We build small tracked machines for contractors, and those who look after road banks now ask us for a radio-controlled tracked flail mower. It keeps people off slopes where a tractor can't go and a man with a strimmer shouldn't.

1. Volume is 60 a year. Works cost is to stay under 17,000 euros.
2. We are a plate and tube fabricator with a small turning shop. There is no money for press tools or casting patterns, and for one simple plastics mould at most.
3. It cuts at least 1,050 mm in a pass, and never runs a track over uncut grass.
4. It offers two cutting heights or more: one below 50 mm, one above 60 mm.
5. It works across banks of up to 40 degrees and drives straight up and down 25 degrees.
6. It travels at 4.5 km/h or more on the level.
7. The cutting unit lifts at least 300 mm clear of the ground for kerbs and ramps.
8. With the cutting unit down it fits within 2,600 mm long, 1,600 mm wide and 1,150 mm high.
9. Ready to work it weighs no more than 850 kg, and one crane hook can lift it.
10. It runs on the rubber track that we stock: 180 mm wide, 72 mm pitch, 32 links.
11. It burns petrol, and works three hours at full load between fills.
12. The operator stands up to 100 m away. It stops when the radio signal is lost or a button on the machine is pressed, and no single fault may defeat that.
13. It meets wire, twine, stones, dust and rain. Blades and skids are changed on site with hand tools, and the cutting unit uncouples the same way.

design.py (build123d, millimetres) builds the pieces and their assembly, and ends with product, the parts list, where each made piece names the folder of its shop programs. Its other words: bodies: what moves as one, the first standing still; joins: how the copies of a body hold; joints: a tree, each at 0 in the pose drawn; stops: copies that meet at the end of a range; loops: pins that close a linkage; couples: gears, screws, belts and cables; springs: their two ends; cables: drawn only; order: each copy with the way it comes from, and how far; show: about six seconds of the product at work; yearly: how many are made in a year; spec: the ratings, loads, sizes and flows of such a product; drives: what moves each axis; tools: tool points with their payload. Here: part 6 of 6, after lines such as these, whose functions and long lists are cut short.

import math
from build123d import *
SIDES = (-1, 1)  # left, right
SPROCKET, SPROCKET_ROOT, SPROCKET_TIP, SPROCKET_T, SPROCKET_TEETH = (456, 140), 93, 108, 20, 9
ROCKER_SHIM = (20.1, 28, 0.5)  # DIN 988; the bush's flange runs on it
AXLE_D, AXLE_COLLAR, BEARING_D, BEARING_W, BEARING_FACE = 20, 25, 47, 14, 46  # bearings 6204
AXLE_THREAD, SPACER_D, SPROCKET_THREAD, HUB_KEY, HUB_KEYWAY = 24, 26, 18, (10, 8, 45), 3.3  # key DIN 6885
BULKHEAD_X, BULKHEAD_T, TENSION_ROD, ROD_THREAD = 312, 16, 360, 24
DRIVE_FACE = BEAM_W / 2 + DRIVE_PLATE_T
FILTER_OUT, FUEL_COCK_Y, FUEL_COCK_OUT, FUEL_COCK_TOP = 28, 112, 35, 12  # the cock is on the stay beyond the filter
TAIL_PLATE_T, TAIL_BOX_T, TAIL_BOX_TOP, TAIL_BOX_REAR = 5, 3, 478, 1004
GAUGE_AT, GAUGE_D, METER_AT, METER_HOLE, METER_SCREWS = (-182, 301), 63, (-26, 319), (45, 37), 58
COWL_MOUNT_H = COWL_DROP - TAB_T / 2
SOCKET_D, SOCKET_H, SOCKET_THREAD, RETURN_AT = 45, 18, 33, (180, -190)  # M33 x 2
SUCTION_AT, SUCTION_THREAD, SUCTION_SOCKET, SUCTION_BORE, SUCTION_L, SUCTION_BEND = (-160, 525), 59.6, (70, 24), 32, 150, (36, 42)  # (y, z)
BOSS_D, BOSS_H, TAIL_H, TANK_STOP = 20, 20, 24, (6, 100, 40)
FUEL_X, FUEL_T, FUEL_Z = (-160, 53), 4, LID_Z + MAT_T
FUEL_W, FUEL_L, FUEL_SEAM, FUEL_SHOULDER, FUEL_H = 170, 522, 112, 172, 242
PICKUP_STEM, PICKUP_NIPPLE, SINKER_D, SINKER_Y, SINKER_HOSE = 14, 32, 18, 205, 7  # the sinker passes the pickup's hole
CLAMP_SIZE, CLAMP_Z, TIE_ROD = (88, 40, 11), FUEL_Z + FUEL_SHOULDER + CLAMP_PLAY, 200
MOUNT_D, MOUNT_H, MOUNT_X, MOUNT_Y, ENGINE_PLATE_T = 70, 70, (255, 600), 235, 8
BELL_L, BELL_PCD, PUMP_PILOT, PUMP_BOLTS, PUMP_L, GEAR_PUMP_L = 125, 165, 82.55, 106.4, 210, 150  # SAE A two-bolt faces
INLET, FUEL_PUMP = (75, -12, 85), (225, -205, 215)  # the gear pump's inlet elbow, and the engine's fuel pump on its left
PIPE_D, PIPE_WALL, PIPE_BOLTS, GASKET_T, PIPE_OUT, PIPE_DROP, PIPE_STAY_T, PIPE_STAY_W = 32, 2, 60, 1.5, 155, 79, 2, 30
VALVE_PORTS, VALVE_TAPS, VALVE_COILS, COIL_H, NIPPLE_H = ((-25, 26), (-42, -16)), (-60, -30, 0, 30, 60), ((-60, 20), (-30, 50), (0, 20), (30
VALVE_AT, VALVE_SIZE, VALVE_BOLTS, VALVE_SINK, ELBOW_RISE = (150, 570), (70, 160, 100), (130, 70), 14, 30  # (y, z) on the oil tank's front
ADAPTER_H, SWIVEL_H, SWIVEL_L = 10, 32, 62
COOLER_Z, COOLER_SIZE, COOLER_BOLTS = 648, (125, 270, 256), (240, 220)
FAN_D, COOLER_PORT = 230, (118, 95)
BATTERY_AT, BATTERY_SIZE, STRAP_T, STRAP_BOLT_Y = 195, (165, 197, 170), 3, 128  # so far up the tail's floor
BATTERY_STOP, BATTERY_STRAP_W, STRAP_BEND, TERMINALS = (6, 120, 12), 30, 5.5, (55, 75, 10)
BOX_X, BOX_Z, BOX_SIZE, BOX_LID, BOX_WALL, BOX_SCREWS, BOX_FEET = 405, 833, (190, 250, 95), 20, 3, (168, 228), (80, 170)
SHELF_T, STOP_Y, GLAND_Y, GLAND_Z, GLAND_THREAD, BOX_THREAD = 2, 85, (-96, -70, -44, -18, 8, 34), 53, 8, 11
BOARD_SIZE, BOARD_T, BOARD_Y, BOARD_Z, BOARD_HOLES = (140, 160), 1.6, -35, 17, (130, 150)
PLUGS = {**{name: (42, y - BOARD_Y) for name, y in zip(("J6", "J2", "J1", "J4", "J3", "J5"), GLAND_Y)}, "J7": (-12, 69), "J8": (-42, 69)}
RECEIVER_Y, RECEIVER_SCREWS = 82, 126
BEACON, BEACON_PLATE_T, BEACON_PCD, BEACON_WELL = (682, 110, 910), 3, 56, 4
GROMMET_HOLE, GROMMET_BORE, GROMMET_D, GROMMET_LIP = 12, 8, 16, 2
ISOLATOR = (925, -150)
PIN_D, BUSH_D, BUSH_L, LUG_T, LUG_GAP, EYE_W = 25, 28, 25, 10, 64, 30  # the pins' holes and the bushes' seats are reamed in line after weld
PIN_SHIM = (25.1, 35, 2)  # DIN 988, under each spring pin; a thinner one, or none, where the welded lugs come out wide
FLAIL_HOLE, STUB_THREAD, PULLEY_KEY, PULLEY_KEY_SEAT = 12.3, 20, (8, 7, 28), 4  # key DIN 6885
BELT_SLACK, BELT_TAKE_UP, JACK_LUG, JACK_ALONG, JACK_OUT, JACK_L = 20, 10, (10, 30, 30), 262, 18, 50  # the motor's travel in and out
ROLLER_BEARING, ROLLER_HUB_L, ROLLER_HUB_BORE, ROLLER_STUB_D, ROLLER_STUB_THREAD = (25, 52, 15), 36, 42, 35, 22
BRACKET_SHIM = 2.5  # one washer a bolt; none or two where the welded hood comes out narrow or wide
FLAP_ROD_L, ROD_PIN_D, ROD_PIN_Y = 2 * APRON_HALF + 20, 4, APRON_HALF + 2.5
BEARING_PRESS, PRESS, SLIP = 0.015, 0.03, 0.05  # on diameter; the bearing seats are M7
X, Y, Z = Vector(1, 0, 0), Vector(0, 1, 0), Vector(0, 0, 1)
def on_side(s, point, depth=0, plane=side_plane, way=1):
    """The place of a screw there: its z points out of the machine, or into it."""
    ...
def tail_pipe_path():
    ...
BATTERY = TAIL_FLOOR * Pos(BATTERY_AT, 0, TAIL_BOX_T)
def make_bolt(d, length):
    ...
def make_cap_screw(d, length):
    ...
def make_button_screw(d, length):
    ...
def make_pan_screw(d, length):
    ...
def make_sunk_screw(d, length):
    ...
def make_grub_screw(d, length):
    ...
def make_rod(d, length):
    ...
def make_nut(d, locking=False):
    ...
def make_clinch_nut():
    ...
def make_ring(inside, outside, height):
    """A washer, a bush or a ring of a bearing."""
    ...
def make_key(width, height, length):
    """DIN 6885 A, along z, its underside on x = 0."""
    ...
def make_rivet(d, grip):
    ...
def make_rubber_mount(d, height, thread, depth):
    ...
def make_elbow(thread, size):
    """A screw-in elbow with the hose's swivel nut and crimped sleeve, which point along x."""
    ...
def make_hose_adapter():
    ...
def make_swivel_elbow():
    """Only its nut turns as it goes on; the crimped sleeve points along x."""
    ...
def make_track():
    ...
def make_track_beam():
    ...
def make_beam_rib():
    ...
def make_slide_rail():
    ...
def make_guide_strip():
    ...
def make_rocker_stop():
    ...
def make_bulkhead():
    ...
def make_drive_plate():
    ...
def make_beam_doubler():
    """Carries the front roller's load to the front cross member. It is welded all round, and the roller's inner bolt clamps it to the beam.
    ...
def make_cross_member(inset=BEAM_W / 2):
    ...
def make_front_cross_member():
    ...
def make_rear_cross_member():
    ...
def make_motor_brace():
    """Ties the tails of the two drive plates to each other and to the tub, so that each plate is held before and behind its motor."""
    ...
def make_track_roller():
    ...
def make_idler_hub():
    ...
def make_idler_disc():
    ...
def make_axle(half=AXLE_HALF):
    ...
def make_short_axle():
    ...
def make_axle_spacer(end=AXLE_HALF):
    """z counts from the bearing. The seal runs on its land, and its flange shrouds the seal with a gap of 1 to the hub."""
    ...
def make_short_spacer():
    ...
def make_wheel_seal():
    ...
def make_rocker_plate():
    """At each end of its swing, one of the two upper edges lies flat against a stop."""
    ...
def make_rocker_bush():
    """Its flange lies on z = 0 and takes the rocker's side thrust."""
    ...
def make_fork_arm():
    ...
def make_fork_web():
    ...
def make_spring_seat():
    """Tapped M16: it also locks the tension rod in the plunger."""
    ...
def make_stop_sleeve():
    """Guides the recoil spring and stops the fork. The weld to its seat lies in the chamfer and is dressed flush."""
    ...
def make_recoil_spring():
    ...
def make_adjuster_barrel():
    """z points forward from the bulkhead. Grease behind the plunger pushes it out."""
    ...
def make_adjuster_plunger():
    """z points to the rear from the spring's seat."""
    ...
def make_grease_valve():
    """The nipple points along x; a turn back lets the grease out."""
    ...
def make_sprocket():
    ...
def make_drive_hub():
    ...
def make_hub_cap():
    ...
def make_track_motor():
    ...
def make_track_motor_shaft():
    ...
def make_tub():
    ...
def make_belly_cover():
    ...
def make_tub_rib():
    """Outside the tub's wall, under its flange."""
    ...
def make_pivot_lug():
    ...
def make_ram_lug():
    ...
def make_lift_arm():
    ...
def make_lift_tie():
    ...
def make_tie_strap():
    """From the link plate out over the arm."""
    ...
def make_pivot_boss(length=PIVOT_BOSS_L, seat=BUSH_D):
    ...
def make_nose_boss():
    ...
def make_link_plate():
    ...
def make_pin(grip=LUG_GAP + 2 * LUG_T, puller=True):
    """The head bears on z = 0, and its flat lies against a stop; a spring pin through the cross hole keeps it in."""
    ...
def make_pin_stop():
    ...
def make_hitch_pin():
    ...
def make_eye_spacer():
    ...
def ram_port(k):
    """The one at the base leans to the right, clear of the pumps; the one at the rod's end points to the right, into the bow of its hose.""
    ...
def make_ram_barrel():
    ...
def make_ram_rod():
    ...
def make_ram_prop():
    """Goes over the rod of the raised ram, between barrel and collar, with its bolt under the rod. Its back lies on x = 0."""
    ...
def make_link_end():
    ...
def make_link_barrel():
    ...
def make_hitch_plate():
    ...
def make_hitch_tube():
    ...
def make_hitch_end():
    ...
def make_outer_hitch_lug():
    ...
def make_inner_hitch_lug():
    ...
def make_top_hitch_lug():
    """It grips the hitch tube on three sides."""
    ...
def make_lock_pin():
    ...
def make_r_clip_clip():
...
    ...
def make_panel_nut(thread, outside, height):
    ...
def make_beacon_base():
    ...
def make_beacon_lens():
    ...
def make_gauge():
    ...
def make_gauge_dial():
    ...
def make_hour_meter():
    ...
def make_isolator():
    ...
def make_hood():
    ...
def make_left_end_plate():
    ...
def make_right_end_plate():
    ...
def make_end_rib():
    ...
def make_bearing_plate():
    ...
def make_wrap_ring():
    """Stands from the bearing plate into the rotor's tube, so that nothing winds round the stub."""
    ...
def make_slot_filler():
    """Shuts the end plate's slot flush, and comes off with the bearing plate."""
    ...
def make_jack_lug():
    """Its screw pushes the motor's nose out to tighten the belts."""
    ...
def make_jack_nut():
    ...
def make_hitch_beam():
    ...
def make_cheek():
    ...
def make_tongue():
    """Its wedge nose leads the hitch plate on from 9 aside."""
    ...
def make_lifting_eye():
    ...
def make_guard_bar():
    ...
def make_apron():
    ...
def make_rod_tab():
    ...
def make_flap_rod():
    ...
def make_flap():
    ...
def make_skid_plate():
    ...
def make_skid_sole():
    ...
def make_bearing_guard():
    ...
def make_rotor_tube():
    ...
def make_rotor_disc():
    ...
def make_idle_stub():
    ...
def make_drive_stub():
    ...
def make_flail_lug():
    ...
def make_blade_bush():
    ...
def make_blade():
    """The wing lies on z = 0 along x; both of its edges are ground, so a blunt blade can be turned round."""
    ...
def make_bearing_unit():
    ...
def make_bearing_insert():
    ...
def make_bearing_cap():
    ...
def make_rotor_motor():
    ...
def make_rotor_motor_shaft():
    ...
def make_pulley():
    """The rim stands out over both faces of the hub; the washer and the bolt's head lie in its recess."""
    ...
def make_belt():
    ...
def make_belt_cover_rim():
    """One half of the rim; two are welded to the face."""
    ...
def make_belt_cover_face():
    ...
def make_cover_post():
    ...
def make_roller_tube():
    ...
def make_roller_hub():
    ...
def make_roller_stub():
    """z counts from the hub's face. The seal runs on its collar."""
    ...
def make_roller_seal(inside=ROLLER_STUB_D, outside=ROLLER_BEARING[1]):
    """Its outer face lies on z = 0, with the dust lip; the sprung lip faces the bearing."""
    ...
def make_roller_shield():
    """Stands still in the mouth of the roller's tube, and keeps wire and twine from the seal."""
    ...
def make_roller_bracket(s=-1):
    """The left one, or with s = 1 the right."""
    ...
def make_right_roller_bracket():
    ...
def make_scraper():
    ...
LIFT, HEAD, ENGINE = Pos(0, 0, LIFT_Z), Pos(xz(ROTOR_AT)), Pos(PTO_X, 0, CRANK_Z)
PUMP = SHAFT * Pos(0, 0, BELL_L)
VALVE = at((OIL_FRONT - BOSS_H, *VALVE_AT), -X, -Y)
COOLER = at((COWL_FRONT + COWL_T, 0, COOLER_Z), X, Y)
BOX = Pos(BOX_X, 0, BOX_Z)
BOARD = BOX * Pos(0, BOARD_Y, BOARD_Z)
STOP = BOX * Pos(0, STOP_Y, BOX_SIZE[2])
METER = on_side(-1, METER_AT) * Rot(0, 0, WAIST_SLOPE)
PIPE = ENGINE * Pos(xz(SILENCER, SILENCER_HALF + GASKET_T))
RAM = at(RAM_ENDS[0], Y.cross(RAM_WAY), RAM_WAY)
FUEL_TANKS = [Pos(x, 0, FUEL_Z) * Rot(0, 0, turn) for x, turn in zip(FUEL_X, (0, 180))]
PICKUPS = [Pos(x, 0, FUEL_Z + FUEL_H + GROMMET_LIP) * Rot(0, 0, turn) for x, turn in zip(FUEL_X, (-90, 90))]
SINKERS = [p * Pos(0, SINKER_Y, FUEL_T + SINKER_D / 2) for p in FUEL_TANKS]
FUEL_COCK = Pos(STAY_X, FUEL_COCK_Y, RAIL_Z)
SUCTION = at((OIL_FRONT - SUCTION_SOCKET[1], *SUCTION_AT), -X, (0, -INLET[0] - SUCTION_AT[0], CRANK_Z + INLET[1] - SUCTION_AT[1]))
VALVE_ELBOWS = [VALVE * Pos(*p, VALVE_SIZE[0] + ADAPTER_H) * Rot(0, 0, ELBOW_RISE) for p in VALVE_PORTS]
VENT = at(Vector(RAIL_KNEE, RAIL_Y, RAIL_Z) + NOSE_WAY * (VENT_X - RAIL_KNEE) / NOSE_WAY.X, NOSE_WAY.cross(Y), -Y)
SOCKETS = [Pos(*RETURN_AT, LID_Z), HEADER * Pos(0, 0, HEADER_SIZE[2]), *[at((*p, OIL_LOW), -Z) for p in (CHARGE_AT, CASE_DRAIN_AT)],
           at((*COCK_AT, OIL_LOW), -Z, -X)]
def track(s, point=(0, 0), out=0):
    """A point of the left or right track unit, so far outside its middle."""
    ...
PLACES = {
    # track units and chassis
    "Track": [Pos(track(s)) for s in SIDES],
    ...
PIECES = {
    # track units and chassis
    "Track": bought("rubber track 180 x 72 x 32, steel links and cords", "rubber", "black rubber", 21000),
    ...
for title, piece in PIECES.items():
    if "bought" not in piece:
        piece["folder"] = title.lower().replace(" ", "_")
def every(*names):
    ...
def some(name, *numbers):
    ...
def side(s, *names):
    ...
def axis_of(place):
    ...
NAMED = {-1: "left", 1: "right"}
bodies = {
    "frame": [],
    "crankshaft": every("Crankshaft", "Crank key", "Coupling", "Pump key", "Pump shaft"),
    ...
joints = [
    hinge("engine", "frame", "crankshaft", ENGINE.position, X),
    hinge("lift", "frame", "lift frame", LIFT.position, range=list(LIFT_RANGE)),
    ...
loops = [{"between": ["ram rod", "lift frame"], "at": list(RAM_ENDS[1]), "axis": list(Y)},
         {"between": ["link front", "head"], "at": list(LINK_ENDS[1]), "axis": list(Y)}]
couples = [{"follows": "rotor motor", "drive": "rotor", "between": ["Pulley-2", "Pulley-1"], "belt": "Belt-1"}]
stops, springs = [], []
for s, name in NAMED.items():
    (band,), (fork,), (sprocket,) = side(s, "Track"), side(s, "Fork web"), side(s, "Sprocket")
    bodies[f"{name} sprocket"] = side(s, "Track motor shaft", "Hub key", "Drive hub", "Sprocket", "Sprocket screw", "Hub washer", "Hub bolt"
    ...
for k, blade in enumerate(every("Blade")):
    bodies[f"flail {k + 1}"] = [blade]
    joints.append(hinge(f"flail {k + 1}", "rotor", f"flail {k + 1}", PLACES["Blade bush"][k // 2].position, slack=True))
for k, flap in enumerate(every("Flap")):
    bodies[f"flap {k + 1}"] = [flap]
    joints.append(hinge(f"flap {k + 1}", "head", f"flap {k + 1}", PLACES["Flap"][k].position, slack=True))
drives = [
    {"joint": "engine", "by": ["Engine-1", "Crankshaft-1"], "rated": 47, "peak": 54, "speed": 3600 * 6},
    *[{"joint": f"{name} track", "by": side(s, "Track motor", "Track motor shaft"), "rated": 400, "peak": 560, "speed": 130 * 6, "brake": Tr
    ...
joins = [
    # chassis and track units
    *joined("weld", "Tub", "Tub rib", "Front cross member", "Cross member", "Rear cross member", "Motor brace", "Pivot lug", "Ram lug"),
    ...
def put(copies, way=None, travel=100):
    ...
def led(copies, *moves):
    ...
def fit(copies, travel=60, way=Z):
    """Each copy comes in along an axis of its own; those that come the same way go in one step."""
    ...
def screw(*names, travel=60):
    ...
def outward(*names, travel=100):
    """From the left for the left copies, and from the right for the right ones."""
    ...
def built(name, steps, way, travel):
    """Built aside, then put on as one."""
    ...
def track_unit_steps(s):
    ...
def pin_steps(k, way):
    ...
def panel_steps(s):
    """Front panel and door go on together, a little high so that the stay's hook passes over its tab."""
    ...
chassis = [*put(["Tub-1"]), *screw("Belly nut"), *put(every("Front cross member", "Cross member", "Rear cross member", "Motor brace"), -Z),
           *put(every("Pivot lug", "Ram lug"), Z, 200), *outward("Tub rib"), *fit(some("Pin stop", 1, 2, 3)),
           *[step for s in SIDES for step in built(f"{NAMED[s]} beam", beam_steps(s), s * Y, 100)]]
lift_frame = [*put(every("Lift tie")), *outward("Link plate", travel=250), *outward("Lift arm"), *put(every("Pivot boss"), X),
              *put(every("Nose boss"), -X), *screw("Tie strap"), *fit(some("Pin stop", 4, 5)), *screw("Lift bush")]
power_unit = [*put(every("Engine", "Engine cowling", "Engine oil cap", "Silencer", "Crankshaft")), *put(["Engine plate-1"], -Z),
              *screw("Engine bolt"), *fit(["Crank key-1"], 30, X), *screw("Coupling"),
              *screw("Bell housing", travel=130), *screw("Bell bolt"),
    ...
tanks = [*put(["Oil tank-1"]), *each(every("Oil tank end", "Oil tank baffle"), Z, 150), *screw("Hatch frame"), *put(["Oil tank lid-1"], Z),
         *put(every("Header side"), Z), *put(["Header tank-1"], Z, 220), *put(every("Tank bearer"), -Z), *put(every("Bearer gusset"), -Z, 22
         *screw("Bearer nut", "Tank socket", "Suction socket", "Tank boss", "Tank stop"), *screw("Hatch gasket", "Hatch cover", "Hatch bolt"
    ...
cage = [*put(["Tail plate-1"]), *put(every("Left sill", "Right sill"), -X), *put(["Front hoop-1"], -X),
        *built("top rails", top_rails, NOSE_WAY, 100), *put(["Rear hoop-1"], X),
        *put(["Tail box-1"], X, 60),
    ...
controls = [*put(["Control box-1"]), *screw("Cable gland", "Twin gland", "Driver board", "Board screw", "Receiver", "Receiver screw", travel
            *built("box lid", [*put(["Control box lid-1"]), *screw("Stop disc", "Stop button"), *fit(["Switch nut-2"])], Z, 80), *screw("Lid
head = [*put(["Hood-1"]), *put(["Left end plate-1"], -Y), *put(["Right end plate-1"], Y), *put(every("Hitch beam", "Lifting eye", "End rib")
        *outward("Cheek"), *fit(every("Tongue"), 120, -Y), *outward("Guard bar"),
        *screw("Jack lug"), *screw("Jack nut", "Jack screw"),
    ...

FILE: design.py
# The machine, from the ground up
order = [
    *chassis, *track_unit_steps(-1), *track_unit_steps(1),
    *put(every("Ram barrel", "Ram rod"), Z, 200), *pin_steps(0, Z), *built("lift frame", lift_frame, Z, 300), *fit(some("Pin", 1, 2), 110),
    *[step for s, shim in zip(SIDES, some("Pin shim", 1, 2)) for step in led([shim], s * Y * 20, Z * 300)], *fit(some("Spring pin", 1, 2), 60), *pin_steps(1, -Z),
    *put(every("Engine mount"), Z, 200), *screw("Mount foot bolt", travel=20), *built("power unit", power_unit, Z, 400), *screw("Mount top bolt"),
    *put(["Belly cover-1"], -Z, 80), *screw("Belly bolt", travel=20),
    *built("tanks", tanks, Z, 400), *put(every("Bearer shim"), Z, 400), *screw("Bearer bolt", travel=30),
    *built("cage", cage, Z, 900), *[step for s in SIDES for step in led(side(s, "Sill bolt"), -Z * 116, s * Y * 14, -X * 1200)],
    *led(every("Sill nut"), Z * 85, -X * 1200),
    *screw("Fuel filter", "Vent filter"), *put(every("Fuel cock", "Cock lever"), Z),
    *built("control box", controls, Z, 200), *screw("Box bolt", travel=15), *put(["Grommet-1"], -X, 70),
    *put(every("Beacon base", "Beacon lens"), Z), *screw("Beacon bolt", travel=20),
    *[step for copy in every("Battery", "Battery strap") for step in led([copy], axis_of(BATTERY) * (BATTERY_STOP[2] + 2), Plane(BATTERY).x_dir * 320)],
    *screw("Strap bolt"), *led(every("Strap nut"), axis_of(BATTERY) * 20, Plane(BATTERY).x_dir * 320),
    *screw("Tail wall"), *put(every("Wall shim"), Z, 300), *screw("Wall bolt"),
    *put(["Ram prop-1"], X), *screw("Prop screw", "Prop bolt", "Prop nut"),
    *outward("Guard"), *screw("Guard screw"),
    *panel_steps(-1), *panel_steps(1),
    *screw("Panel washer", "Panel bolt", "Door knob"),
    *built("head", head, -X, 300), *screw("Hitch pin", travel=140), *fit(some("Pin shim", 7, 8), 25), *fit(some("Spring pin", 7, 8), 60),
    *put(every("Top link end", "Top link barrel"), Z, 200), *pin_steps(2, Z), *pin_steps(3, Z),
]


# Oil: each track motor has a closed loop with its own pump, which the charge pump tops up at 15 bar; that pressure also opens the brakes. The gear pump's 14 cc drive the rotor
# and its 3 cc the lift. While the lower coil is on, both ends of the ram are open to the tank, and the head sinks by its weight on to its roller.
# It mows with weight relief: the fifth coil keeps 35 bar on the ram's lifting side, and lets oil in and out as the roller follows the ground. That is 63% of the 55 bar
# that lift the head, so the roller carries about 85 kg and the tracks' load stands near the middle of their rollers, and between the end ones up a bank of 35 degrees.
# Fuel: the cock opens one tank at a time to the filter, so an empty one lets in no air; in each tank a sinker on a limp hose follows the fuel down a side slope.
# The pressure hoses are of the compact, flexible kind for 225 bar: DN6 bends to R38, DN12 to R70 and DN16 to R75.
# Hose nuts, cable lugs, plugs and the ties that hold hoses and leads to the cage every 250 mm aren't drawn
# Supply: the battery, 12 V 45 Ah, is charged by the engine's fused 20 A alternator. The isolator feeds the starter (120 A, 25 mm2), and from its 25 A outlet
# the cooler's fan (8 A, through its relay and thermostat) and J1 of the driver board (XT30, plus on the pin marked so; 15 A fuse, 12.5 A with every output on, 2.5 mm2).
# The board makes 5 V, 50 mA for its controller.
# Stop circuit, two channels: relays K1 and K2 lie in series and feed every output but the beacon. Each coil runs through a contact of its own in the stop button (J7)
# and in the receiver (J8). The controller reads both coils and what lies behind each relay, can drop either, and doesn't start again if one has stuck.
# Without them the pumps centre, the brakes close, the rotor valve opens, the ram is held by its check valve, the fan's relay drops, and the engine's fuel and ignition are cut.
# Outputs, each a high-side MOSFET with a resetting fuse and a freewheel diode: J2 the four pump coils (1.2 A, regulated by a shunt for each pump), which drive the
# track motors; J3 the rotor, raise, lower, brake release and weight relief coils (1.25 A); J4 the engine's ignition and fuel valve, starter relay and throttle (0.8 A);
# J5 the beacon (0.5 A). J6 runs the hour meter and the coil of the fan's relay (0.2 A together) through one resetting fuse, from behind K1 and K2.
# Inputs: the receiver's serial line, with its tilt sensor (J8), the engine's oil pressure switch and speed (J4), and the hydraulic oil's temperature (J3).
# Rotor and tracks share the engine's 18 kW: as its speed sags, the controller destrokes the track pumps. It stops the rotor at 90 C in the oil.
# Nose down it warns from 20 degrees, drops the weight relief and keeps the head from rising. Nose up it holds the relief on whenever the head is down,
# and warns from 35 degrees. The operator steers by sight: there are no encoders.

def run(d, finish, *points, on=()):
    """A cable from its first (point, direction) to its last; a plain point between them is passed smoothly. on: the bodies of the last points, if not the frame."""
    spots = [Vector(p[0] if len(p) == 2 else p) for p in points]
    ways = [Vector(p[1]) if len(p) == 2 else (spots[k] - spots[k - 1]).normalized() + (spots[k + 1] - spots[k]).normalized()
            for k, p in enumerate(points)]
    owners = ["frame"] * (len(points) - len(on)) + list(on)
    return {"d": d, "finish": finish, "through": [[owner, list(spot), list(way.normalized())] for owner, spot, way in zip(owners, spots, ways)]}


def leaves(place, point, way):
    return (place * Pos(point)).position, (place * Pos(way)).position - place.position


def enters(place, point, way):
    return leaves(place, point, -Vector(way))


def valve_tap(k):
    return VALVE, (VALVE_TAPS[k], -VALVE_SIZE[2] / 2 - NIPPLE_H, VALVE_SIZE[0] / 2), -Y


def valve_side(y):
    return VALVE, (VALVE_SIZE[1] / 2 + NIPPLE_H, y, VALVE_SIZE[0] / 2), X


def valve_coil(k, way):
    x, z = VALVE_COILS[k]
    return VALVE, (x + 3 * way, VALVE_SIZE[2] / 2 + COIL_H, z), Y


def pump_coil(s, z, way=0):
    return PUMP, (-s * 75, 52, z + 7 * way), -s * X


def valve_elbow(k):
    return VALVE_ELBOWS[k], (SWIVEL_L, 0, SWIVEL_H), X


def motor_elbow(k):
    return PLACES["Hose elbow"][k], (75.6, 0, 19.4), X


def cooler_port(s):
    return COOLER, (s * COOLER_PORT[0], -COOLER_SIZE[2] / 2 - 18, COOLER_PORT[1]), -Y


def from_plug(name, aside=0):
    """From a plug on the board out through its gland."""
    x, y = PLUGS[name]
    gland = (BOX * Pos(BOX_SIZE[0] / 2, y + BOARD_Y + aside, GLAND_Z)).position
    return leaves(BOARD, (x, y + aside, BOARD_T), Z), (gland - X * 14, X), (gland + X * 22, X)


def track_hose(s, z, x, *points):
    return run(20, HOSE, leaves(PUMP, (-s * 55, -35, z), -s * X), *points, (track(s, SPROCKET, -DRIVE_FACE - 140) + Vector(x, 0, 54), -Z))


def brake_port(s):
    return track(s, SPROCKET, -DRIVE_FACE - 100) + Z * 46, -Z


HOSE, LEAD, RED_LEAD = "black rubber", "black plastic", "red plastic"
PLUS, MINUS = [BATTERY * Pos(TERMINALS[0], s * TERMINALS[1], BATTERY_SIZE[2]) for s in SIDES]
SWITCHED, FILTER = Pos(*ISOLATOR, TAIL_BOX_TOP - 35), PLACES["Fuel filter"][0]
cables = [
    run(25, HOSE, leaves(*valve_elbow(0)), (-425, -45, 660), (-735, -330, 625), (-1010, -160, 570), (-1072, 100, 552), enters(*motor_elbow(0)), on=["head"] * 4),
    run(25, HOSE, leaves(*valve_elbow(1)), (-375, 0, 635), (-440, -170, 610), (-745, -315, 600), (-915, -120, 610), (-955, 110, 570),
        enters(*motor_elbow(1)), on=["head"] * 4),
    # the closed loops of the two tracks, DN12, and their brake lines
    track_hose(-1, 68, -16, (205, -185, 300), (375, -245, 285)),
    track_hose(-1, 98, 16, (175, -225, 330), (395, -270, 320)),
    track_hose(1, 138, -16, (150, 185, 300), (375, 245, 285)),
    track_hose(1, 168, 16, (120, 225, 330), (395, 270, 320)),
    run(8, HOSE, leaves(*valve_side(-30)), (-275, -15, 505), (-215, -85, 435), (-110, -195, 325), (30, -265, 265), (240, -285, 250), (420, -290, 230), brake_port(-1)),
    run(8, HOSE, leaves(*valve_side(-5)), (-295, 5, 520), (-255, 30, 475), (-105, 180, 430), (115, 275, 360), (265, 285, 305), (430, 290, 230),
        brake_port(1)),
    # tank to gear pump, a moulded bend DN32 at 1.3 m/s; its two outlets to the valve block, DN16 and DN6; and back by cooler and filter, DN20
    run(44, HOSE, leaves(SUCTION, (SUCTION_BEND[1], 0, SUCTION_BEND[0]), X), leaves(SUCTION, (138, 0, -4), (1, 0, -1)),
        enters(PUMP * Pos(INLET), (0, 0, PUMP_L + 55), Z)),
    run(25, HOSE, leaves(PUMP, (-50, -12, PUMP_L + 70), -X), (-130, 160, 370), (-250, 180, 410), enters(*valve_tap(1))),
    run(13, HOSE, leaves(PUMP, (-50, -12, PUMP_L + 122), -X), (-175, 125, 400), (-260, 145, 445), enters(*valve_tap(2))),
    run(27, HOSE, leaves(*valve_tap(0)), (-220, 210, 395), (100, 220, 380), (580, 225, 370), (735, 145, 375), (840, 120, 425),
        enters(*cooler_port(1))),
    run(27, HOSE, leaves(*cooler_port(-1)), (810, -125, 400), (685, -170, 400), (580, -270, 490), (345, -215, 630),
        enters(SOCKETS[0], (42, 0, SOCKET_H + 20), X)),
    # tank to charge pump, DN16, the track pump's case back to the tank, and charge pressure to the brake valve
    run(24, HOSE, leaves(SOCKETS[2], (30, 0, SOCKET_H + TAIL_H - 7), X), (75, -125, 405), enters(PUMP, (55, 8, 115), X)),
    run(13, HOSE, leaves(PUMP, (-55, 8, 115), -X), (120, 115, 375), (155, 140, 390), enters(SOCKETS[3], (0, 0, SOCKET_H + TAIL_H), Z)),
    run(8, HOSE, leaves(PUMP, (-55, 8, 168), -X), (-5, 175, 420), (-80, 270, 470), (-155, 295, 510),
        enters(VALVE, (-VALVE_SIZE[1] / 2 - NIPPLE_H, -30, VALVE_SIZE[0] / 2), -X)),
    # the ram and the gauge, DN6 and DN2; the hose to the rod's end hangs in a bow, which takes up the barrel's swing
    run(13, HOSE, leaves(*valve_tap(4)), (-200, 135, 350), enters(RAM * ram_port(0), (0, 0, 40), Z), on=["ram barrel"]),
    run(13, HOSE, leaves(*valve_tap(3)), ((-325, 195, 380), -Z), enters(RAM * ram_port(1), (0, 0, 40), Z), on=["ram barrel"]),
    run(5, HOSE, leaves(*valve_side(20)), (-280, -150, 595), (-265, -260, 590), (-225, -290, 590), enters(on_side(-1, GAUGE_AT), (-6.5, 0, -30), -X)),
    # fuel, down the left side and 200 or more from the exhaust, and the two tanks' vents
    *[run(SINKER_HOSE, HOSE, leaves(tank, (0, 0, FUEL_H + GROMMET_LIP - PICKUP_NIPPLE), -Z), tuple((tank * Pos(0, 25, 80)).position),
          leaves(tank, (0, 125, FUEL_T + SINKER_D / 2), Y), enters(sinker, (0, -2, 0), -Y)) for tank, sinker in zip(FUEL_TANKS, SINKERS)],
    run(10, HOSE, leaves(PICKUPS[0], (24, 0, 13), X), (-125, -78, 889), (-71, -52, 903), (-120, 71, 901), enters(FUEL_COCK, (FUEL_COCK_OUT - 26, 0, -20), -X)),
    run(10, HOSE, leaves(PICKUPS[1], (24, 0, 13), X), (42, 85, 900), enters(FUEL_COCK, (FUEL_COCK_OUT + 26, 0, -20), X)),
    run(10, HOSE, leaves(FUEL_COCK, (FILTER_OUT, -26, -6), -Y), enters(FILTER, (FILTER_OUT, 46, -6), Y)),
    run(10, HOSE, leaves(FILTER, (FILTER_OUT, -46, -6), -Y), (-15, -95, 912), (90, -120, 900), (195, -115, 865), (300, -160, 810), (495, -195, 735),
        enters(ENGINE * Pos(FUEL_PUMP), (0, 0, 40), Z)),
    run(8, HOSE, leaves(PICKUPS[0], (-20, 0, 13), -X), (-220, 105, 885), enters(VENT, (42, 46, 0), Y)),
    run(8, HOSE, leaves(PICKUPS[1], (-20, 0, 13), -X), (15, -60, 890), (-85, -5, 890), (-140, 50, 893), (-220, 125, 885), enters(VENT, (26, 46, 0), Y)),
    # battery, isolator, starter and fan
    run(10, RED_LEAD, leaves(PLUS, (8, 0, 6), X), (889, -81, 473), (917, -100, 466), enters(SWITCHED, (0, 11, 8), Y)),
    run(10, RED_LEAD, leaves(SWITCHED, (-11, 0, 8), -X), (830, -158, 395), (740, -135, 350), (650, -200, 335), (500, -225, 345),
        enters(ENGINE, (110, -174, -30), -Y)),
    run(10, LEAD, leaves(MINUS, (-8, 0, 6), -X), (790, 75, 432), (725, 85, 385), (700, 150, 320), (650, 185, 290), (540, 195, 290), enters(ENGINE, (150, 135, -126), Y)),
    run(4, RED_LEAD, leaves(SWITCHED, (11, 0, 8), X), (957, -126, 457), (930, -49, 485), (851, -10, 494), enters(COOLER, (-10, -COOLER_SIZE[2] / 2, 40), -Y)),
    run(4, LEAD, leaves(COOLER, (10, -COOLER_SIZE[2] / 2, 40), -Y), (832, 25, 475), enters(MINUS, (0, -8, 6), -Y)),
    # out of the control box
    run(4, LEAD, *from_plug("J6", -2.5), (548, -122, 865), (500, -190, 800), (330, -262, 725), (150, -292, 660), (40, -300, 640),
        enters(METER, (METER_HOLE[0] / 2, 0, -22), X)),
    run(4, LEAD, *from_plug("J6", 2.5), (590, -100, 865), (715, -110, 760), (755, -75, 570), (785, -50, 490), enters(COOLER, (-40, -COOLER_SIZE[2] / 2, 40), -Y)),
    run(7, LEAD, *from_plug("J2"), (565, -85, 870), (530, -140, 800), (445, -190, 720), (345, -235, 625), (210, -180, 465),
        enters(*pump_coil(-1, 80, -1))),
    run(4, RED_LEAD, *from_plug("J1", -2.5), (570, -75, 855), (680, -150, 720), (770, -165, 570), (830, -165, 470), (905, -160, 420),
        enters(SWITCHED, (0, 0, 0), -Z)),
    run(4, LEAD, *from_plug("J1", 2.5), (580, -55, 850), (690, -140, 720), (745, -100, 560), (770, 10, 490), (820, 65, 482), enters(MINUS, (0, 0, TERMINALS[2]), Z)),
    run(7, LEAD, *from_plug("J4"), (570, -50, 835), (560, -150, 780), (470, -160, 700), (395, -110, 640), (425, -70, 610),
        enters(ENGINE, (120, -20, 225), -Y)),
    run(7, LEAD, *from_plug("J3"), (560, 45, 845), (500, 150, 800), (330, 240, 730), (130, 280, 680), (-150, 285, 705), (-270, 250, 740),
        enters(*valve_coil(0, -1))),
    run(5, LEAD, *from_plug("J5"), (570, 60, 868), (650, 105, 868), (Vector(BEACON) - Z * 10, Z), enters(Pos(BEACON), (0, 0, BEACON_WELL), -Z)),
    run(6, LEAD, leaves(BOARD, (*PLUGS["J7"], BOARD_T), Z), enters(STOP, (0, -7, -30), -Y)),
    run(5, LEAD, leaves(BOARD, (*PLUGS["J8"], BOARD_T), Z), (363, 64, 900), enters(BOX, (-42, RECEIVER_Y + 14, BOARD_Z + 22), Z)),
    # the harnesses go on from coil to coil, and to the oil's temperature sensor
    *[run(3, LEAD, leaves(*valve_coil(k, 1)),
          tuple((leaves(*valve_coil(k, 1))[0] + leaves(*valve_coil(k + 1, -1))[0]) / 2 + Z * 18),
          enters(*valve_coil(k + 1, -1))) for k in range(len(VALVE_COILS) - 1)],
    *[run(5, LEAD, leaves(*pump_coil(s, 80, 1)), ((PUMP * Pos(-s * 103, 52, 115)).position, -X), enters(*pump_coil(s, 150, -1))) for s in SIDES],
    run(3, LEAD, leaves(VALVE, (VALVE_COILS[0][0] - 17, VALVE_SIZE[2] / 2 + COIL_H - 12, VALVE_COILS[0][1]), -X), (-288, 268, 635),
        enters(VALVE, (-VALVE_SIZE[1] / 2 - NIPPLE_H, 25, VALVE_SIZE[0] / 2), -X)),
    run(5, LEAD, leaves(*pump_coil(-1, 150, 1)), (25, -105, 445), (-10, 0, 460), (25, 105, 445), enters(*pump_coil(1, 150, 1))),
]


def copies(name, piece):
    return [place * piece for place in PLACES[name]]


if __name__ == "__main__":
    assembly = Compound(children=[
        *copies("Track", make_track()),  # Track
        *copies("Track beam", make_track_beam()),  # Track beam
        *copies("Beam rib", make_beam_rib()),  # Beam rib
        *copies("Slide rail", make_slide_rail()),  # Slide rail
        *copies("Guide strip", make_guide_strip()),  # Guide strip
        *copies("Rocker stop", make_rocker_stop()),  # Rocker stop
        *copies("Bulkhead", make_bulkhead()),  # Bulkhead
        *copies("Drive plate", make_drive_plate()),  # Drive plate
        *copies("Beam doubler", make_beam_doubler()),  # Beam doubler
        *copies("Front cross member", make_front_cross_member()),  # Front cross member
        *copies("Cross member", make_cross_member()),  # Cross member
        *copies("Rear cross member", make_rear_cross_member()),  # Rear cross member
        *copies("Motor brace", make_motor_brace()),  # Motor brace
        *copies("Tub", make_tub()),  # Tub
        *copies("Tub rib", make_tub_rib()),  # Tub rib
        *copies("Belly nut", make_clinch_nut()),  # Belly nut
        *copies("Belly cover", make_belly_cover()),  # Belly cover
        *copies("Belly bolt", make_bolt(6, 12)),  # Belly bolt
        *copies("Pivot lug", make_pivot_lug()),  # Pivot lug
        *copies("Ram lug", make_ram_lug()),  # Ram lug
        *copies("Track roller", make_track_roller()),  # Track roller
        *copies("Idler hub", make_idler_hub()),  # Idler hub
        *copies("Idler disc", make_idler_disc()),  # Idler disc
        *copies("Wheel bearing outer ring", make_ring(28.7, BEARING_D, BEARING_W)),  # Wheel bearing outer ring
        *copies("Wheel bearing inner ring", make_ring(AXLE_D, 28.6, BEARING_W)),  # Wheel bearing inner ring
        *copies("Wheel seal", make_wheel_seal()),  # Wheel seal
        *copies("Axle", make_axle()),  # Axle
        *copies("Short axle", make_short_axle()),  # Short axle
        *copies("Axle spacer", make_axle_spacer()),  # Axle spacer
        *copies("Short spacer", make_short_spacer()),  # Short spacer
        *copies("Axle bolt", make_bolt(12, 25)),  # Axle bolt
        *copies("Long axle bolt", make_bolt(12, 35)),  # Long axle bolt
        *copies("Rocker screw", make_cap_screw(12, 25)),  # Rocker screw
        *copies("Rocker plate", make_rocker_plate()),  # Rocker plate
        *copies("Rocker bush", make_rocker_bush()),  # Rocker bush
        *copies("Rocker shim", make_ring(*ROCKER_SHIM)),  # Rocker shim
        *copies("Fork arm", make_fork_arm()),  # Fork arm
        *copies("Fork web", make_fork_web()),  # Fork web
        *copies("Recoil spring", make_recoil_spring()),  # Recoil spring
        *copies("Spring seat", make_spring_seat()),  # Spring seat
        *copies("Stop sleeve", make_stop_sleeve()),  # Stop sleeve
        *copies("Tension rod", make_rod(16, TENSION_ROD)),  # Tension rod
        *copies("Preload nut", make_nut(16, True)),  # Preload nut
        *copies("Adjuster barrel", make_adjuster_barrel()),  # Adjuster barrel
        *copies("Adjuster plunger", make_adjuster_plunger()),  # Adjuster plunger
        *copies("Adjuster nut", make_nut(16, True)),  # Adjuster nut
        *copies("Grease valve", make_grease_valve()),  # Grease valve
        *copies("Track motor", make_track_motor()),  # Track motor
        *copies("Track motor shaft", make_track_motor_shaft()),  # Track motor shaft
        *copies("Track motor bolt", make_bolt(12, 30)),  # Track motor bolt
        *copies("Hub key", make_key(*HUB_KEY)),  # Hub key
        *copies("Drive hub", make_drive_hub()),  # Drive hub
        *copies("Sprocket", make_sprocket()),  # Sprocket
        *copies("Sprocket screw", make_cap_screw(10, 35)),  # Sprocket screw
        *copies("Hub washer", make_ring(13.5, 44, 4)),  # Hub washer
        *copies("Hub bolt", make_bolt(12, 30)),  # Hub bolt
        *copies("Hub cap", make_hub_cap()),  # Hub cap
        *copies("Hub cap screw", make_sunk_screw(5, 16)),  # Hub cap screw
        *copies("Lift arm", make_lift_arm()),  # Lift arm
        *copies("Lift tie", make_lift_tie()),  # Lift tie
        *copies("Tie strap", make_tie_strap()),  # Tie strap
        *copies("Link plate", make_link_plate()),  # Link plate
        *copies("Pivot boss", make_pivot_boss()),  # Pivot boss
        *copies("Nose boss", make_nose_boss()),  # Nose boss
        *copies("Lift bush", make_ring(PIN_D + 0.02, BUSH_D + 2 * PRESS, BUSH_L)),  # Lift bush
        *copies("Pin", make_pin()),  # Pin
        *copies("Hitch pin", make_hitch_pin()),  # Hitch pin
        *copies("Pin stop", make_pin_stop()),  # Pin stop
        *copies("Spring pin", make_ring(3.6, 6.03, 40)),  # Spring pin
        *copies("Pin shim", make_ring(*PIN_SHIM)),  # Pin shim
        *copies("Eye spacer", make_eye_spacer()),  # Eye spacer
        *copies("Ram barrel", make_ram_barrel()),  # Ram barrel
        *copies("Ram rod", make_ram_rod()),  # Ram rod
        *copies("Top link end", make_link_end()),  # Top link end
        *copies("Top link barrel", make_link_barrel()),  # Top link barrel
        *copies("Hitch plate", make_hitch_plate()),  # Hitch plate
        *copies("Hitch tube", make_hitch_tube()),  # Hitch tube
        *copies("Hitch end", make_hitch_end()),  # Hitch end
        *copies("Outer hitch lug", make_outer_hitch_lug()),  # Outer hitch lug
        *copies("Inner hitch lug", make_inner_hitch_lug()),  # Inner hitch lug
        *copies("Top hitch lug", make_top_hitch_lug()),  # Top hitch lug
        *copies("Lock pin", make_lock_pin()),  # Lock pin

        *copies("R-clip", make_r_clip_clip()),  # R-clip
        *copies("Left sill", make_left_sill()),  # Left sill
        *copies("Right sill", make_right_sill()),  # Right sill
        *copies("Tail plate", make_tail_plate()),  # Tail plate
        *copies("Side frame", make_side_frame()),  # Side frame
        *copies("Sill gusset", make_sill_gusset()),  # Sill gusset
        *copies("Front hoop", make_front_hoop()),  # Front hoop
        *copies("Rear hoop", make_rear_hoop()),  # Rear hoop
        *copies("Top rail", make_top_rail()),  # Top rail
        *copies("Tail rail", make_tail_rail()),  # Tail rail
        *copies("Cage tube", make_cage_tube()),  # Cage tube
        *copies("Cage stay", make_cage_stay()),  # Cage stay
        *copies("Lifting bow", make_lifting_bow()),  # Lifting bow
        *copies("Tank rail", make_tank_rail()),  # Tank rail
        *copies("Tank strip", make_tank_strip()),  # Tank strip
        *copies("Strip bolt", make_button_screw(6, 10)),  # Strip bolt
        *copies("Post bracket", make_post_bracket()),  # Post bracket
        *copies("Door jamb", make_door_jamb()),  # Door jamb
        *copies("Box shelf", make_box_shelf()),  # Box shelf
        *copies("Beacon plate", make_beacon_plate()),  # Beacon plate
        *copies("Tail box", make_tail_box()),  # Tail box
        *copies("Tail wall", make_tail_wall()),  # Tail wall
        *copies("Wall shim", make_wall_shim()),  # Wall shim
        *copies("Wall nut", make_clinch_nut()),  # Wall nut
        *copies("Wall bolt", make_bolt(6, 16)),  # Wall bolt
        *copies("Ram prop", make_ram_prop()),  # Ram prop
        *copies("Prop screw", make_bolt(6, 12)),  # Prop screw
        *copies("Prop bolt", make_bolt(8, 55)),  # Prop bolt
        *copies("Prop nut", make_nut(8, True)),  # Prop nut
        *copies("Isolator plate", make_isolator_plate()),  # Isolator plate
        *copies("Cowl tab", make_cowl_tab()),  # Cowl tab
        *copies("Tube plug", make_tube_plug()),  # Tube plug
        *copies("Sill bolt", make_bolt(10, 25)),  # Sill bolt
        *copies("Sill nut", make_nut(10, True)),  # Sill nut
        *copies("Guard", make_guard()),  # Guard
        *copies("Left front panel", make_left_front_panel()),  # Left front panel
        *copies("Right front panel", make_right_front_panel()),  # Right front panel
        *copies("Left door", make_left_door()),  # Left door
        *copies("Right door", make_right_door()),  # Right door
        *copies("Door stay", make_door_stay()),  # Door stay
        *copies("Panel washer", make_ring(6.4, 18, 1.6)),  # Panel washer
        *copies("Panel bolt", make_bolt(6, 10)),  # Panel bolt
        *copies("Guard screw", make_button_screw(6, 8)),  # Guard screw
        *copies("Fixed hinge leaf", make_hinge_leaf(True)),  # Fixed hinge leaf
        *copies("Door hinge leaf", make_hinge_leaf(False)),  # Door hinge leaf
        *copies("Panel rivet", make_rivet(4, 3)),  # Panel rivet
        *copies("Door rivet", make_rivet(4, 3)),  # Door rivet
        *copies("Door knob", make_door_knob()),  # Door knob
        *copies("Gauge", make_gauge()),  # Gauge
        *copies("Gauge dial", make_gauge_dial()),  # Gauge dial
        *copies("Gauge ring", make_panel_nut(GAUGE_D, 74, 6)),  # Gauge ring
        *copies("Hour meter", make_hour_meter()),  # Hour meter
        *copies("Meter screw", make_pan_screw(3, 10)),  # Meter screw
        *copies("Meter nut", make_nut(3, True)),  # Meter nut
        *copies("Cowl", make_cowl()),  # Cowl
        *copies("Cowl lid", make_cowl_lid()),  # Cowl lid
        *copies("Cowl mount", make_rubber_mount(25, COWL_MOUNT_H, 6, 10)),  # Cowl mount
        *copies("Cowl tab bolt", make_bolt(6, 12)),  # Cowl tab bolt
        *copies("Cowl lid bolt", make_bolt(6, 10)),  # Cowl lid bolt
        *copies("Oil cooler", make_oil_cooler()),  # Oil cooler
        *copies("Cooler bolt", make_bolt(6, 12)),  # Cooler bolt
        *copies("Battery", make_battery()),  # Battery
        *copies("Battery stop", make_battery_stop()),  # Battery stop
        *copies("Battery strap", make_battery_strap()),  # Battery strap
        *copies("Strap bolt", make_bolt(8, 20)),  # Strap bolt
        *copies("Strap nut", make_nut(8, True)),  # Strap nut
        *copies("Isolator", make_isolator()),  # Isolator
        *copies("Switch nut", make_panel_nut(22, 29, 6)),  # Switch nut
        *copies("Oil tank", make_oil_tank()),  # Oil tank
        *copies("Oil tank end", make_oil_tank_end()),  # Oil tank end
        *copies("Hatch frame", make_hatch_frame()),  # Hatch frame
        *copies("Hatch gasket", make_hatch_gasket()),  # Hatch gasket
        *copies("Hatch cover", make_hatch_cover()),  # Hatch cover
        *copies("Hatch bolt", make_bolt(6, 12)),  # Hatch bolt
        *copies("Oil tank baffle", make_oil_tank_baffle()),  # Oil tank baffle
        *copies("Oil tank lid", make_oil_tank_lid()),  # Oil tank lid
        *copies("Header tank", make_header_tank()),  # Header tank
        *copies("Header side", make_header_side()),  # Header side
        *copies("Tank bearer", make_tank_bearer()),  # Tank bearer
        *copies("Bearer shim", make_bearer_shim()),  # Bearer shim
        *copies("Bearer gusset", make_bearer_gusset()),  # Bearer gusset
        *copies("Tank socket", make_tank_socket()),  # Tank socket
        *copies("Suction socket", make_suction_socket()),  # Suction socket
        *copies("Tank boss", make_tank_boss()),  # Tank boss
        *copies("Tank stop", make_tank_stop()),  # Tank stop
        *copies("Tank pad", make_tank_pad()),  # Tank pad
        *copies("Tank mat", make_tank_mat()),  # Tank mat
        *copies("Bearer bolt", make_bolt(10, 20)),  # Bearer bolt
        *copies("Bearer nut", make_weld_nut()),  # Bearer nut
        *copies("Filler breather", make_filler_breather()),  # Filler breather
        *copies("Return filter", make_return_filter()),  # Return filter
        *copies("Suction strainer", make_suction_strainer()),  # Suction strainer
        *copies("Charge strainer", make_charge_strainer()),  # Charge strainer
        *copies("Drain union", make_drain_union()),  # Drain union
        *copies("Drain cock", make_drain_cock()),  # Drain cock
        *copies("Valve block", make_valve_block()),  # Valve block
        *copies("Valve bolt", make_cap_screw(8, 70)),  # Valve bolt
        *copies("Hose adapter", make_hose_adapter()),  # Hose adapter
        *copies("Swivel elbow", make_swivel_elbow()),  # Swivel elbow
        *copies("Hose elbow", make_elbow(22, 27)),  # Hose elbow
        *copies("Fuel tank", make_fuel_tank()),  # Fuel tank
        *copies("Filler neck", make_filler_neck()),  # Filler neck
        *copies("Fuel cap", make_fuel_cap()),  # Fuel cap
        *copies("Tank grommet", make_tank_grommet()),  # Tank grommet
        *copies("Fuel pickup", make_fuel_pickup()),  # Fuel pickup
        *copies("Fuel sinker", make_fuel_sinker()),  # Fuel sinker
        *copies("Tank clamp", make_tank_clamp()),  # Tank clamp
        *copies("Clamp pad", make_clamp_pad()),  # Clamp pad
        *copies("Tie rod", make_rod(8, TIE_ROD)),  # Tie rod
        *copies("Tie sleeve", make_tie_sleeve()),  # Tie sleeve
        *copies("Tie rod nut", make_nut(8, True)),  # Tie rod nut
        *copies("Fuel filter", make_fuel_filter()),  # Fuel filter
        *copies("Fuel cock", make_fuel_cock()),  # Fuel cock
        *copies("Cock lever", make_cock_lever()),  # Cock lever
        *copies("Vent filter", make_vent_filter()),  # Vent filter
        *copies("Engine mount", make_rubber_mount(MOUNT_D, MOUNT_H, 10, 15)),  # Engine mount
        *copies("Mount top bolt", make_bolt(10, 20)),  # Mount top bolt
        *copies("Mount foot bolt", make_bolt(10, 16)),  # Mount foot bolt
        *copies("Engine plate", make_engine_plate()),  # Engine plate
        *copies("Engine", make_engine()),  # Engine
        *copies("Engine cowling", make_engine_cowling()),  # Engine cowling
        *copies("Engine oil cap", make_engine_oil_cap()),  # Engine oil cap
        *copies("Silencer", make_silencer()),  # Silencer
        *copies("Crankshaft", make_crankshaft()),  # Crankshaft
        *copies("Engine bolt", make_bolt(10, 25)),  # Engine bolt
        *copies("Tail pipe", make_tail_pipe()),  # Tail pipe
        *copies("Pipe flange", make_pipe_flange()),  # Pipe flange
        *copies("Pipe stay", make_pipe_stay()),  # Pipe stay
        *copies("Pipe gasket", make_pipe_flange(GASKET_T)),  # Pipe gasket
        *copies("Pipe bolt", make_bolt(8, 20)),  # Pipe bolt
        *copies("Crank key", make_key(6.35, 6.35, 36)),  # Crank key
        *copies("Coupling", make_coupling()),  # Coupling
        *copies("Bell housing", make_bell_housing()),  # Bell housing
        *copies("Bell bolt", make_bolt(10, 30)),  # Bell bolt
        *copies("Track pump", make_track_pump()),  # Track pump
        *copies("Pump shaft", make_pump_shaft()),  # Pump shaft
        *copies("Pump key", make_key(4.76, 4.76, 28)),  # Pump key
        *copies("Gear pump", make_gear_pump()),  # Gear pump
        *copies("Pump bolt", make_bolt(10, 30)),  # Pump bolt
        *copies("Control box", make_control_box()),  # Control box
        *copies("Control box lid", make_control_box_lid()),  # Control box lid
        *copies("Lid screw", make_pan_screw(4, 25)),  # Lid screw
        *copies("Box bolt", make_bolt(5, 12)),  # Box bolt
        *copies("Cable gland", make_cable_gland()),  # Cable gland
        *copies("Twin gland", make_cable_gland(twin=True)),  # Twin gland
        *copies("Driver board", make_driver_board()),  # Driver board
        *copies("Board screw", make_pan_screw(3, 8)),  # Board screw
        *copies("Receiver", make_receiver()),  # Receiver
        *copies("Receiver screw", make_pan_screw(4, 12)),  # Receiver screw
        *copies("Stop disc", make_ring(22.3, 60, 1)),  # Stop disc
        *copies("Stop button", make_stop_button()),  # Stop button
        *copies("Beacon base", make_beacon_base()),  # Beacon base
        *copies("Beacon lens", make_beacon_lens()),  # Beacon lens
        *copies("Beacon bolt", make_bolt(5, 16)),  # Beacon bolt
        *copies("Grommet", make_grommet()),  # Grommet
        *copies("Hood", make_hood()),  # Hood
        *copies("Left end plate", make_left_end_plate()),  # Left end plate
        *copies("Right end plate", make_right_end_plate()),  # Right end plate
        *copies("End rib", make_end_rib()),  # End rib
        *copies("Hitch beam", make_hitch_beam()),  # Hitch beam
        *copies("Cheek", make_cheek()),  # Cheek
        *copies("Tongue", make_tongue()),  # Tongue
        *copies("Lifting eye", make_lifting_eye()),  # Lifting eye
        *copies("Guard bar", make_guard_bar()),  # Guard bar
        *copies("Apron", make_apron()),  # Apron
        *copies("Rod tab", make_rod_tab()),  # Rod tab
        *copies("Flap rod", make_flap_rod()),  # Flap rod
        *copies("Rod pin", make_ring(2.4, ROD_PIN_D + PRESS, 20)),  # Rod pin
        *copies("Flap", make_flap()),  # Flap
        *copies("Apron bolt", make_bolt(8, 20)),  # Apron bolt
        *copies("Apron nut", make_nut(8, True)),  # Apron nut
        *copies("Skid plate", make_skid_plate()),  # Skid plate
        *copies("Skid sole", make_skid_sole()),  # Skid sole
        *copies("Skid bolt", make_bolt(10, 25)),  # Skid bolt
        *copies("Skid nut", make_nut(10, True)),  # Skid nut
        *copies("Bearing guard", make_bearing_guard()),  # Bearing guard
        *copies("Rotor tube", make_rotor_tube()),  # Rotor tube
        *copies("Rotor disc", make_rotor_disc()),  # Rotor disc
        *copies("Idle stub", make_idle_stub()),  # Idle stub
        *copies("Drive stub", make_drive_stub()),  # Drive stub
        *copies("Flail lug", make_flail_lug()),  # Flail lug
        *copies("Blade bush", make_blade_bush()),  # Blade bush
        *copies("Blade", make_blade()),  # Blade
        *copies("Flail bolt", make_bolt(12, 45)),  # Flail bolt
        *copies("Flail nut", make_nut(12, True)),  # Flail nut
        *copies("Bearing plate", make_bearing_plate()),  # Bearing plate
        *copies("Wrap ring", make_wrap_ring()),  # Wrap ring
        *copies("Slot filler", make_slot_filler()),  # Slot filler
        *copies("Bearing unit", make_bearing_unit()),  # Bearing unit
        *copies("Bearing insert", make_bearing_insert()),  # Bearing insert
        *copies("Grub screw", make_grub_screw(8, 6)),  # Grub screw
        *copies("Bearing cap", make_bearing_cap()),  # Bearing cap
        *copies("Bearing bolt", make_bolt(12, 45)),  # Bearing bolt
        *copies("Bearing nut", make_nut(12, True)),  # Bearing nut
        *copies("Rotor motor", make_rotor_motor()),  # Rotor motor
        *copies("Rotor motor shaft", make_rotor_motor_shaft()),  # Rotor motor shaft
        *copies("Motor washer", make_ring(10.5, 20, 2)),  # Motor washer
        *copies("Motor bolt", make_bolt(10, 20)),  # Motor bolt
        *copies("Jack lug", make_jack_lug()),  # Jack lug
        *copies("Jack screw", make_bolt(10, JACK_L)),  # Jack screw
        *copies("Jack nut", make_jack_nut()),  # Jack nut
        *copies("Pulley key", make_key(*PULLEY_KEY)),  # Pulley key
        *copies("Pulley", make_pulley()),  # Pulley
        *copies("Pulley washer", make_ring(11, 34, 3)),  # Pulley washer
        *copies("Pulley bolt", make_bolt(10, 20)),  # Pulley bolt
        *copies("Belt", make_belt()),  # Belt
        *copies("Belt cover rim", make_belt_cover_rim()),  # Belt cover rim
        *copies("Belt cover face", make_belt_cover_face()),  # Belt cover face
        *copies("Cover post", make_cover_post()),  # Cover post
        *copies("Post bolt", make_bolt(8, 20)),  # Post bolt
        *copies("Cover bolt", make_bolt(8, 16)),  # Cover bolt
        *copies("Roller tube", make_roller_tube()),  # Roller tube
        *copies("Roller hub", make_roller_hub()),  # Roller hub
        *copies("Roller bearing outer ring", make_ring(33.7, *ROLLER_BEARING[1:])),  # Roller bearing outer ring
        *copies("Roller bearing inner ring", make_ring(ROLLER_BEARING[0], 33.6, ROLLER_BEARING[2])),  # Roller bearing inner ring
        *copies("Roller stub", make_roller_stub()),  # Roller stub
        *copies("Roller seal", make_roller_seal()),  # Roller seal
        *copies("Roller shield", make_roller_shield()),  # Roller shield
        *copies("Roller bracket", make_roller_bracket()),  # Roller bracket
        *copies("Right roller bracket", make_right_roller_bracket()),  # Right roller bracket
        *copies("Scraper", make_scraper()),  # Scraper
        *copies("Stub bolt", make_bolt(12, 35)),  # Stub bolt
        *copies("Bracket washer", make_ring(13, 24, BRACKET_SHIM)),  # Bracket washer
        *copies("Bracket screw", make_sunk_screw(12, 40)),  # Bracket screw
        *copies("Bracket bolt", make_bolt(12, 40)),  # Bracket bolt
        *copies("Bracket nut", make_nut(12, True)),  # Bracket nut
    ])

product = {
    "name": "Radio-controlled tracked flail mower", "yearly": 60, "pieces": PIECES,
    "bodies": bodies, "joins": joins, "joints": joints, "stops": stops, "loops": loops, "couples": couples, "springs": springs, "drives": drives,
    "cables": cables, "order": order,
    "tools": [{"on": "Hood-1", "at": list(HEAD.position), "payload_kg": 10}],
    "show": [
        {"move": {"lift": 20, "engine": 720}, "seconds": 1.2},
        {"move": {"left track": 180, "right track": -180, "engine": 1440}, "seconds": 1.2},
        {"move": {"lift": -2, "rotor": 720, "engine": 2160}, "seconds": 1.2},
        {"move": {"left track": -360, "right track": -720, "rotor": 2880, "ground roller": -1080, "engine": 4320}, "seconds": 2.6, "steady": True},
    ],
    "spec": {
        "grams": 630000, "size": [2300, None, 1000], "volts": 12,
        "loads": [*[{"joint": f"{name} track", "newton_metres": 400} for name in NAMED.values()], {"joint": "rotor", "newton_metres": 44},
                  {"on": "Hitch beam-1", "newtons": 2500, "way": [0, 0, -1]}, {"on": "Lifting bow-1", "newtons": 7100, "way": [0, 0, 1]}],
        "flows": [
            {"of": "hydraulic oil", "bar": 0.3, "in": list((SOCKETS[0] * Pos(38, 0, SOCKET_H + 20)).position),
             "out": list((SUCTION * Pos(SUCTION_BEND[1] - 4, 0, SUCTION_BEND[0])).position), "bore": 18},
            {"of": "exhaust gas", "bar": 0.1, "in": list(PIPE.position + Y * 4), "out": list(PIPE.position + tail_pipe_path()[-1] - X * 4),
             "bore": 25},
        ],
    },
}
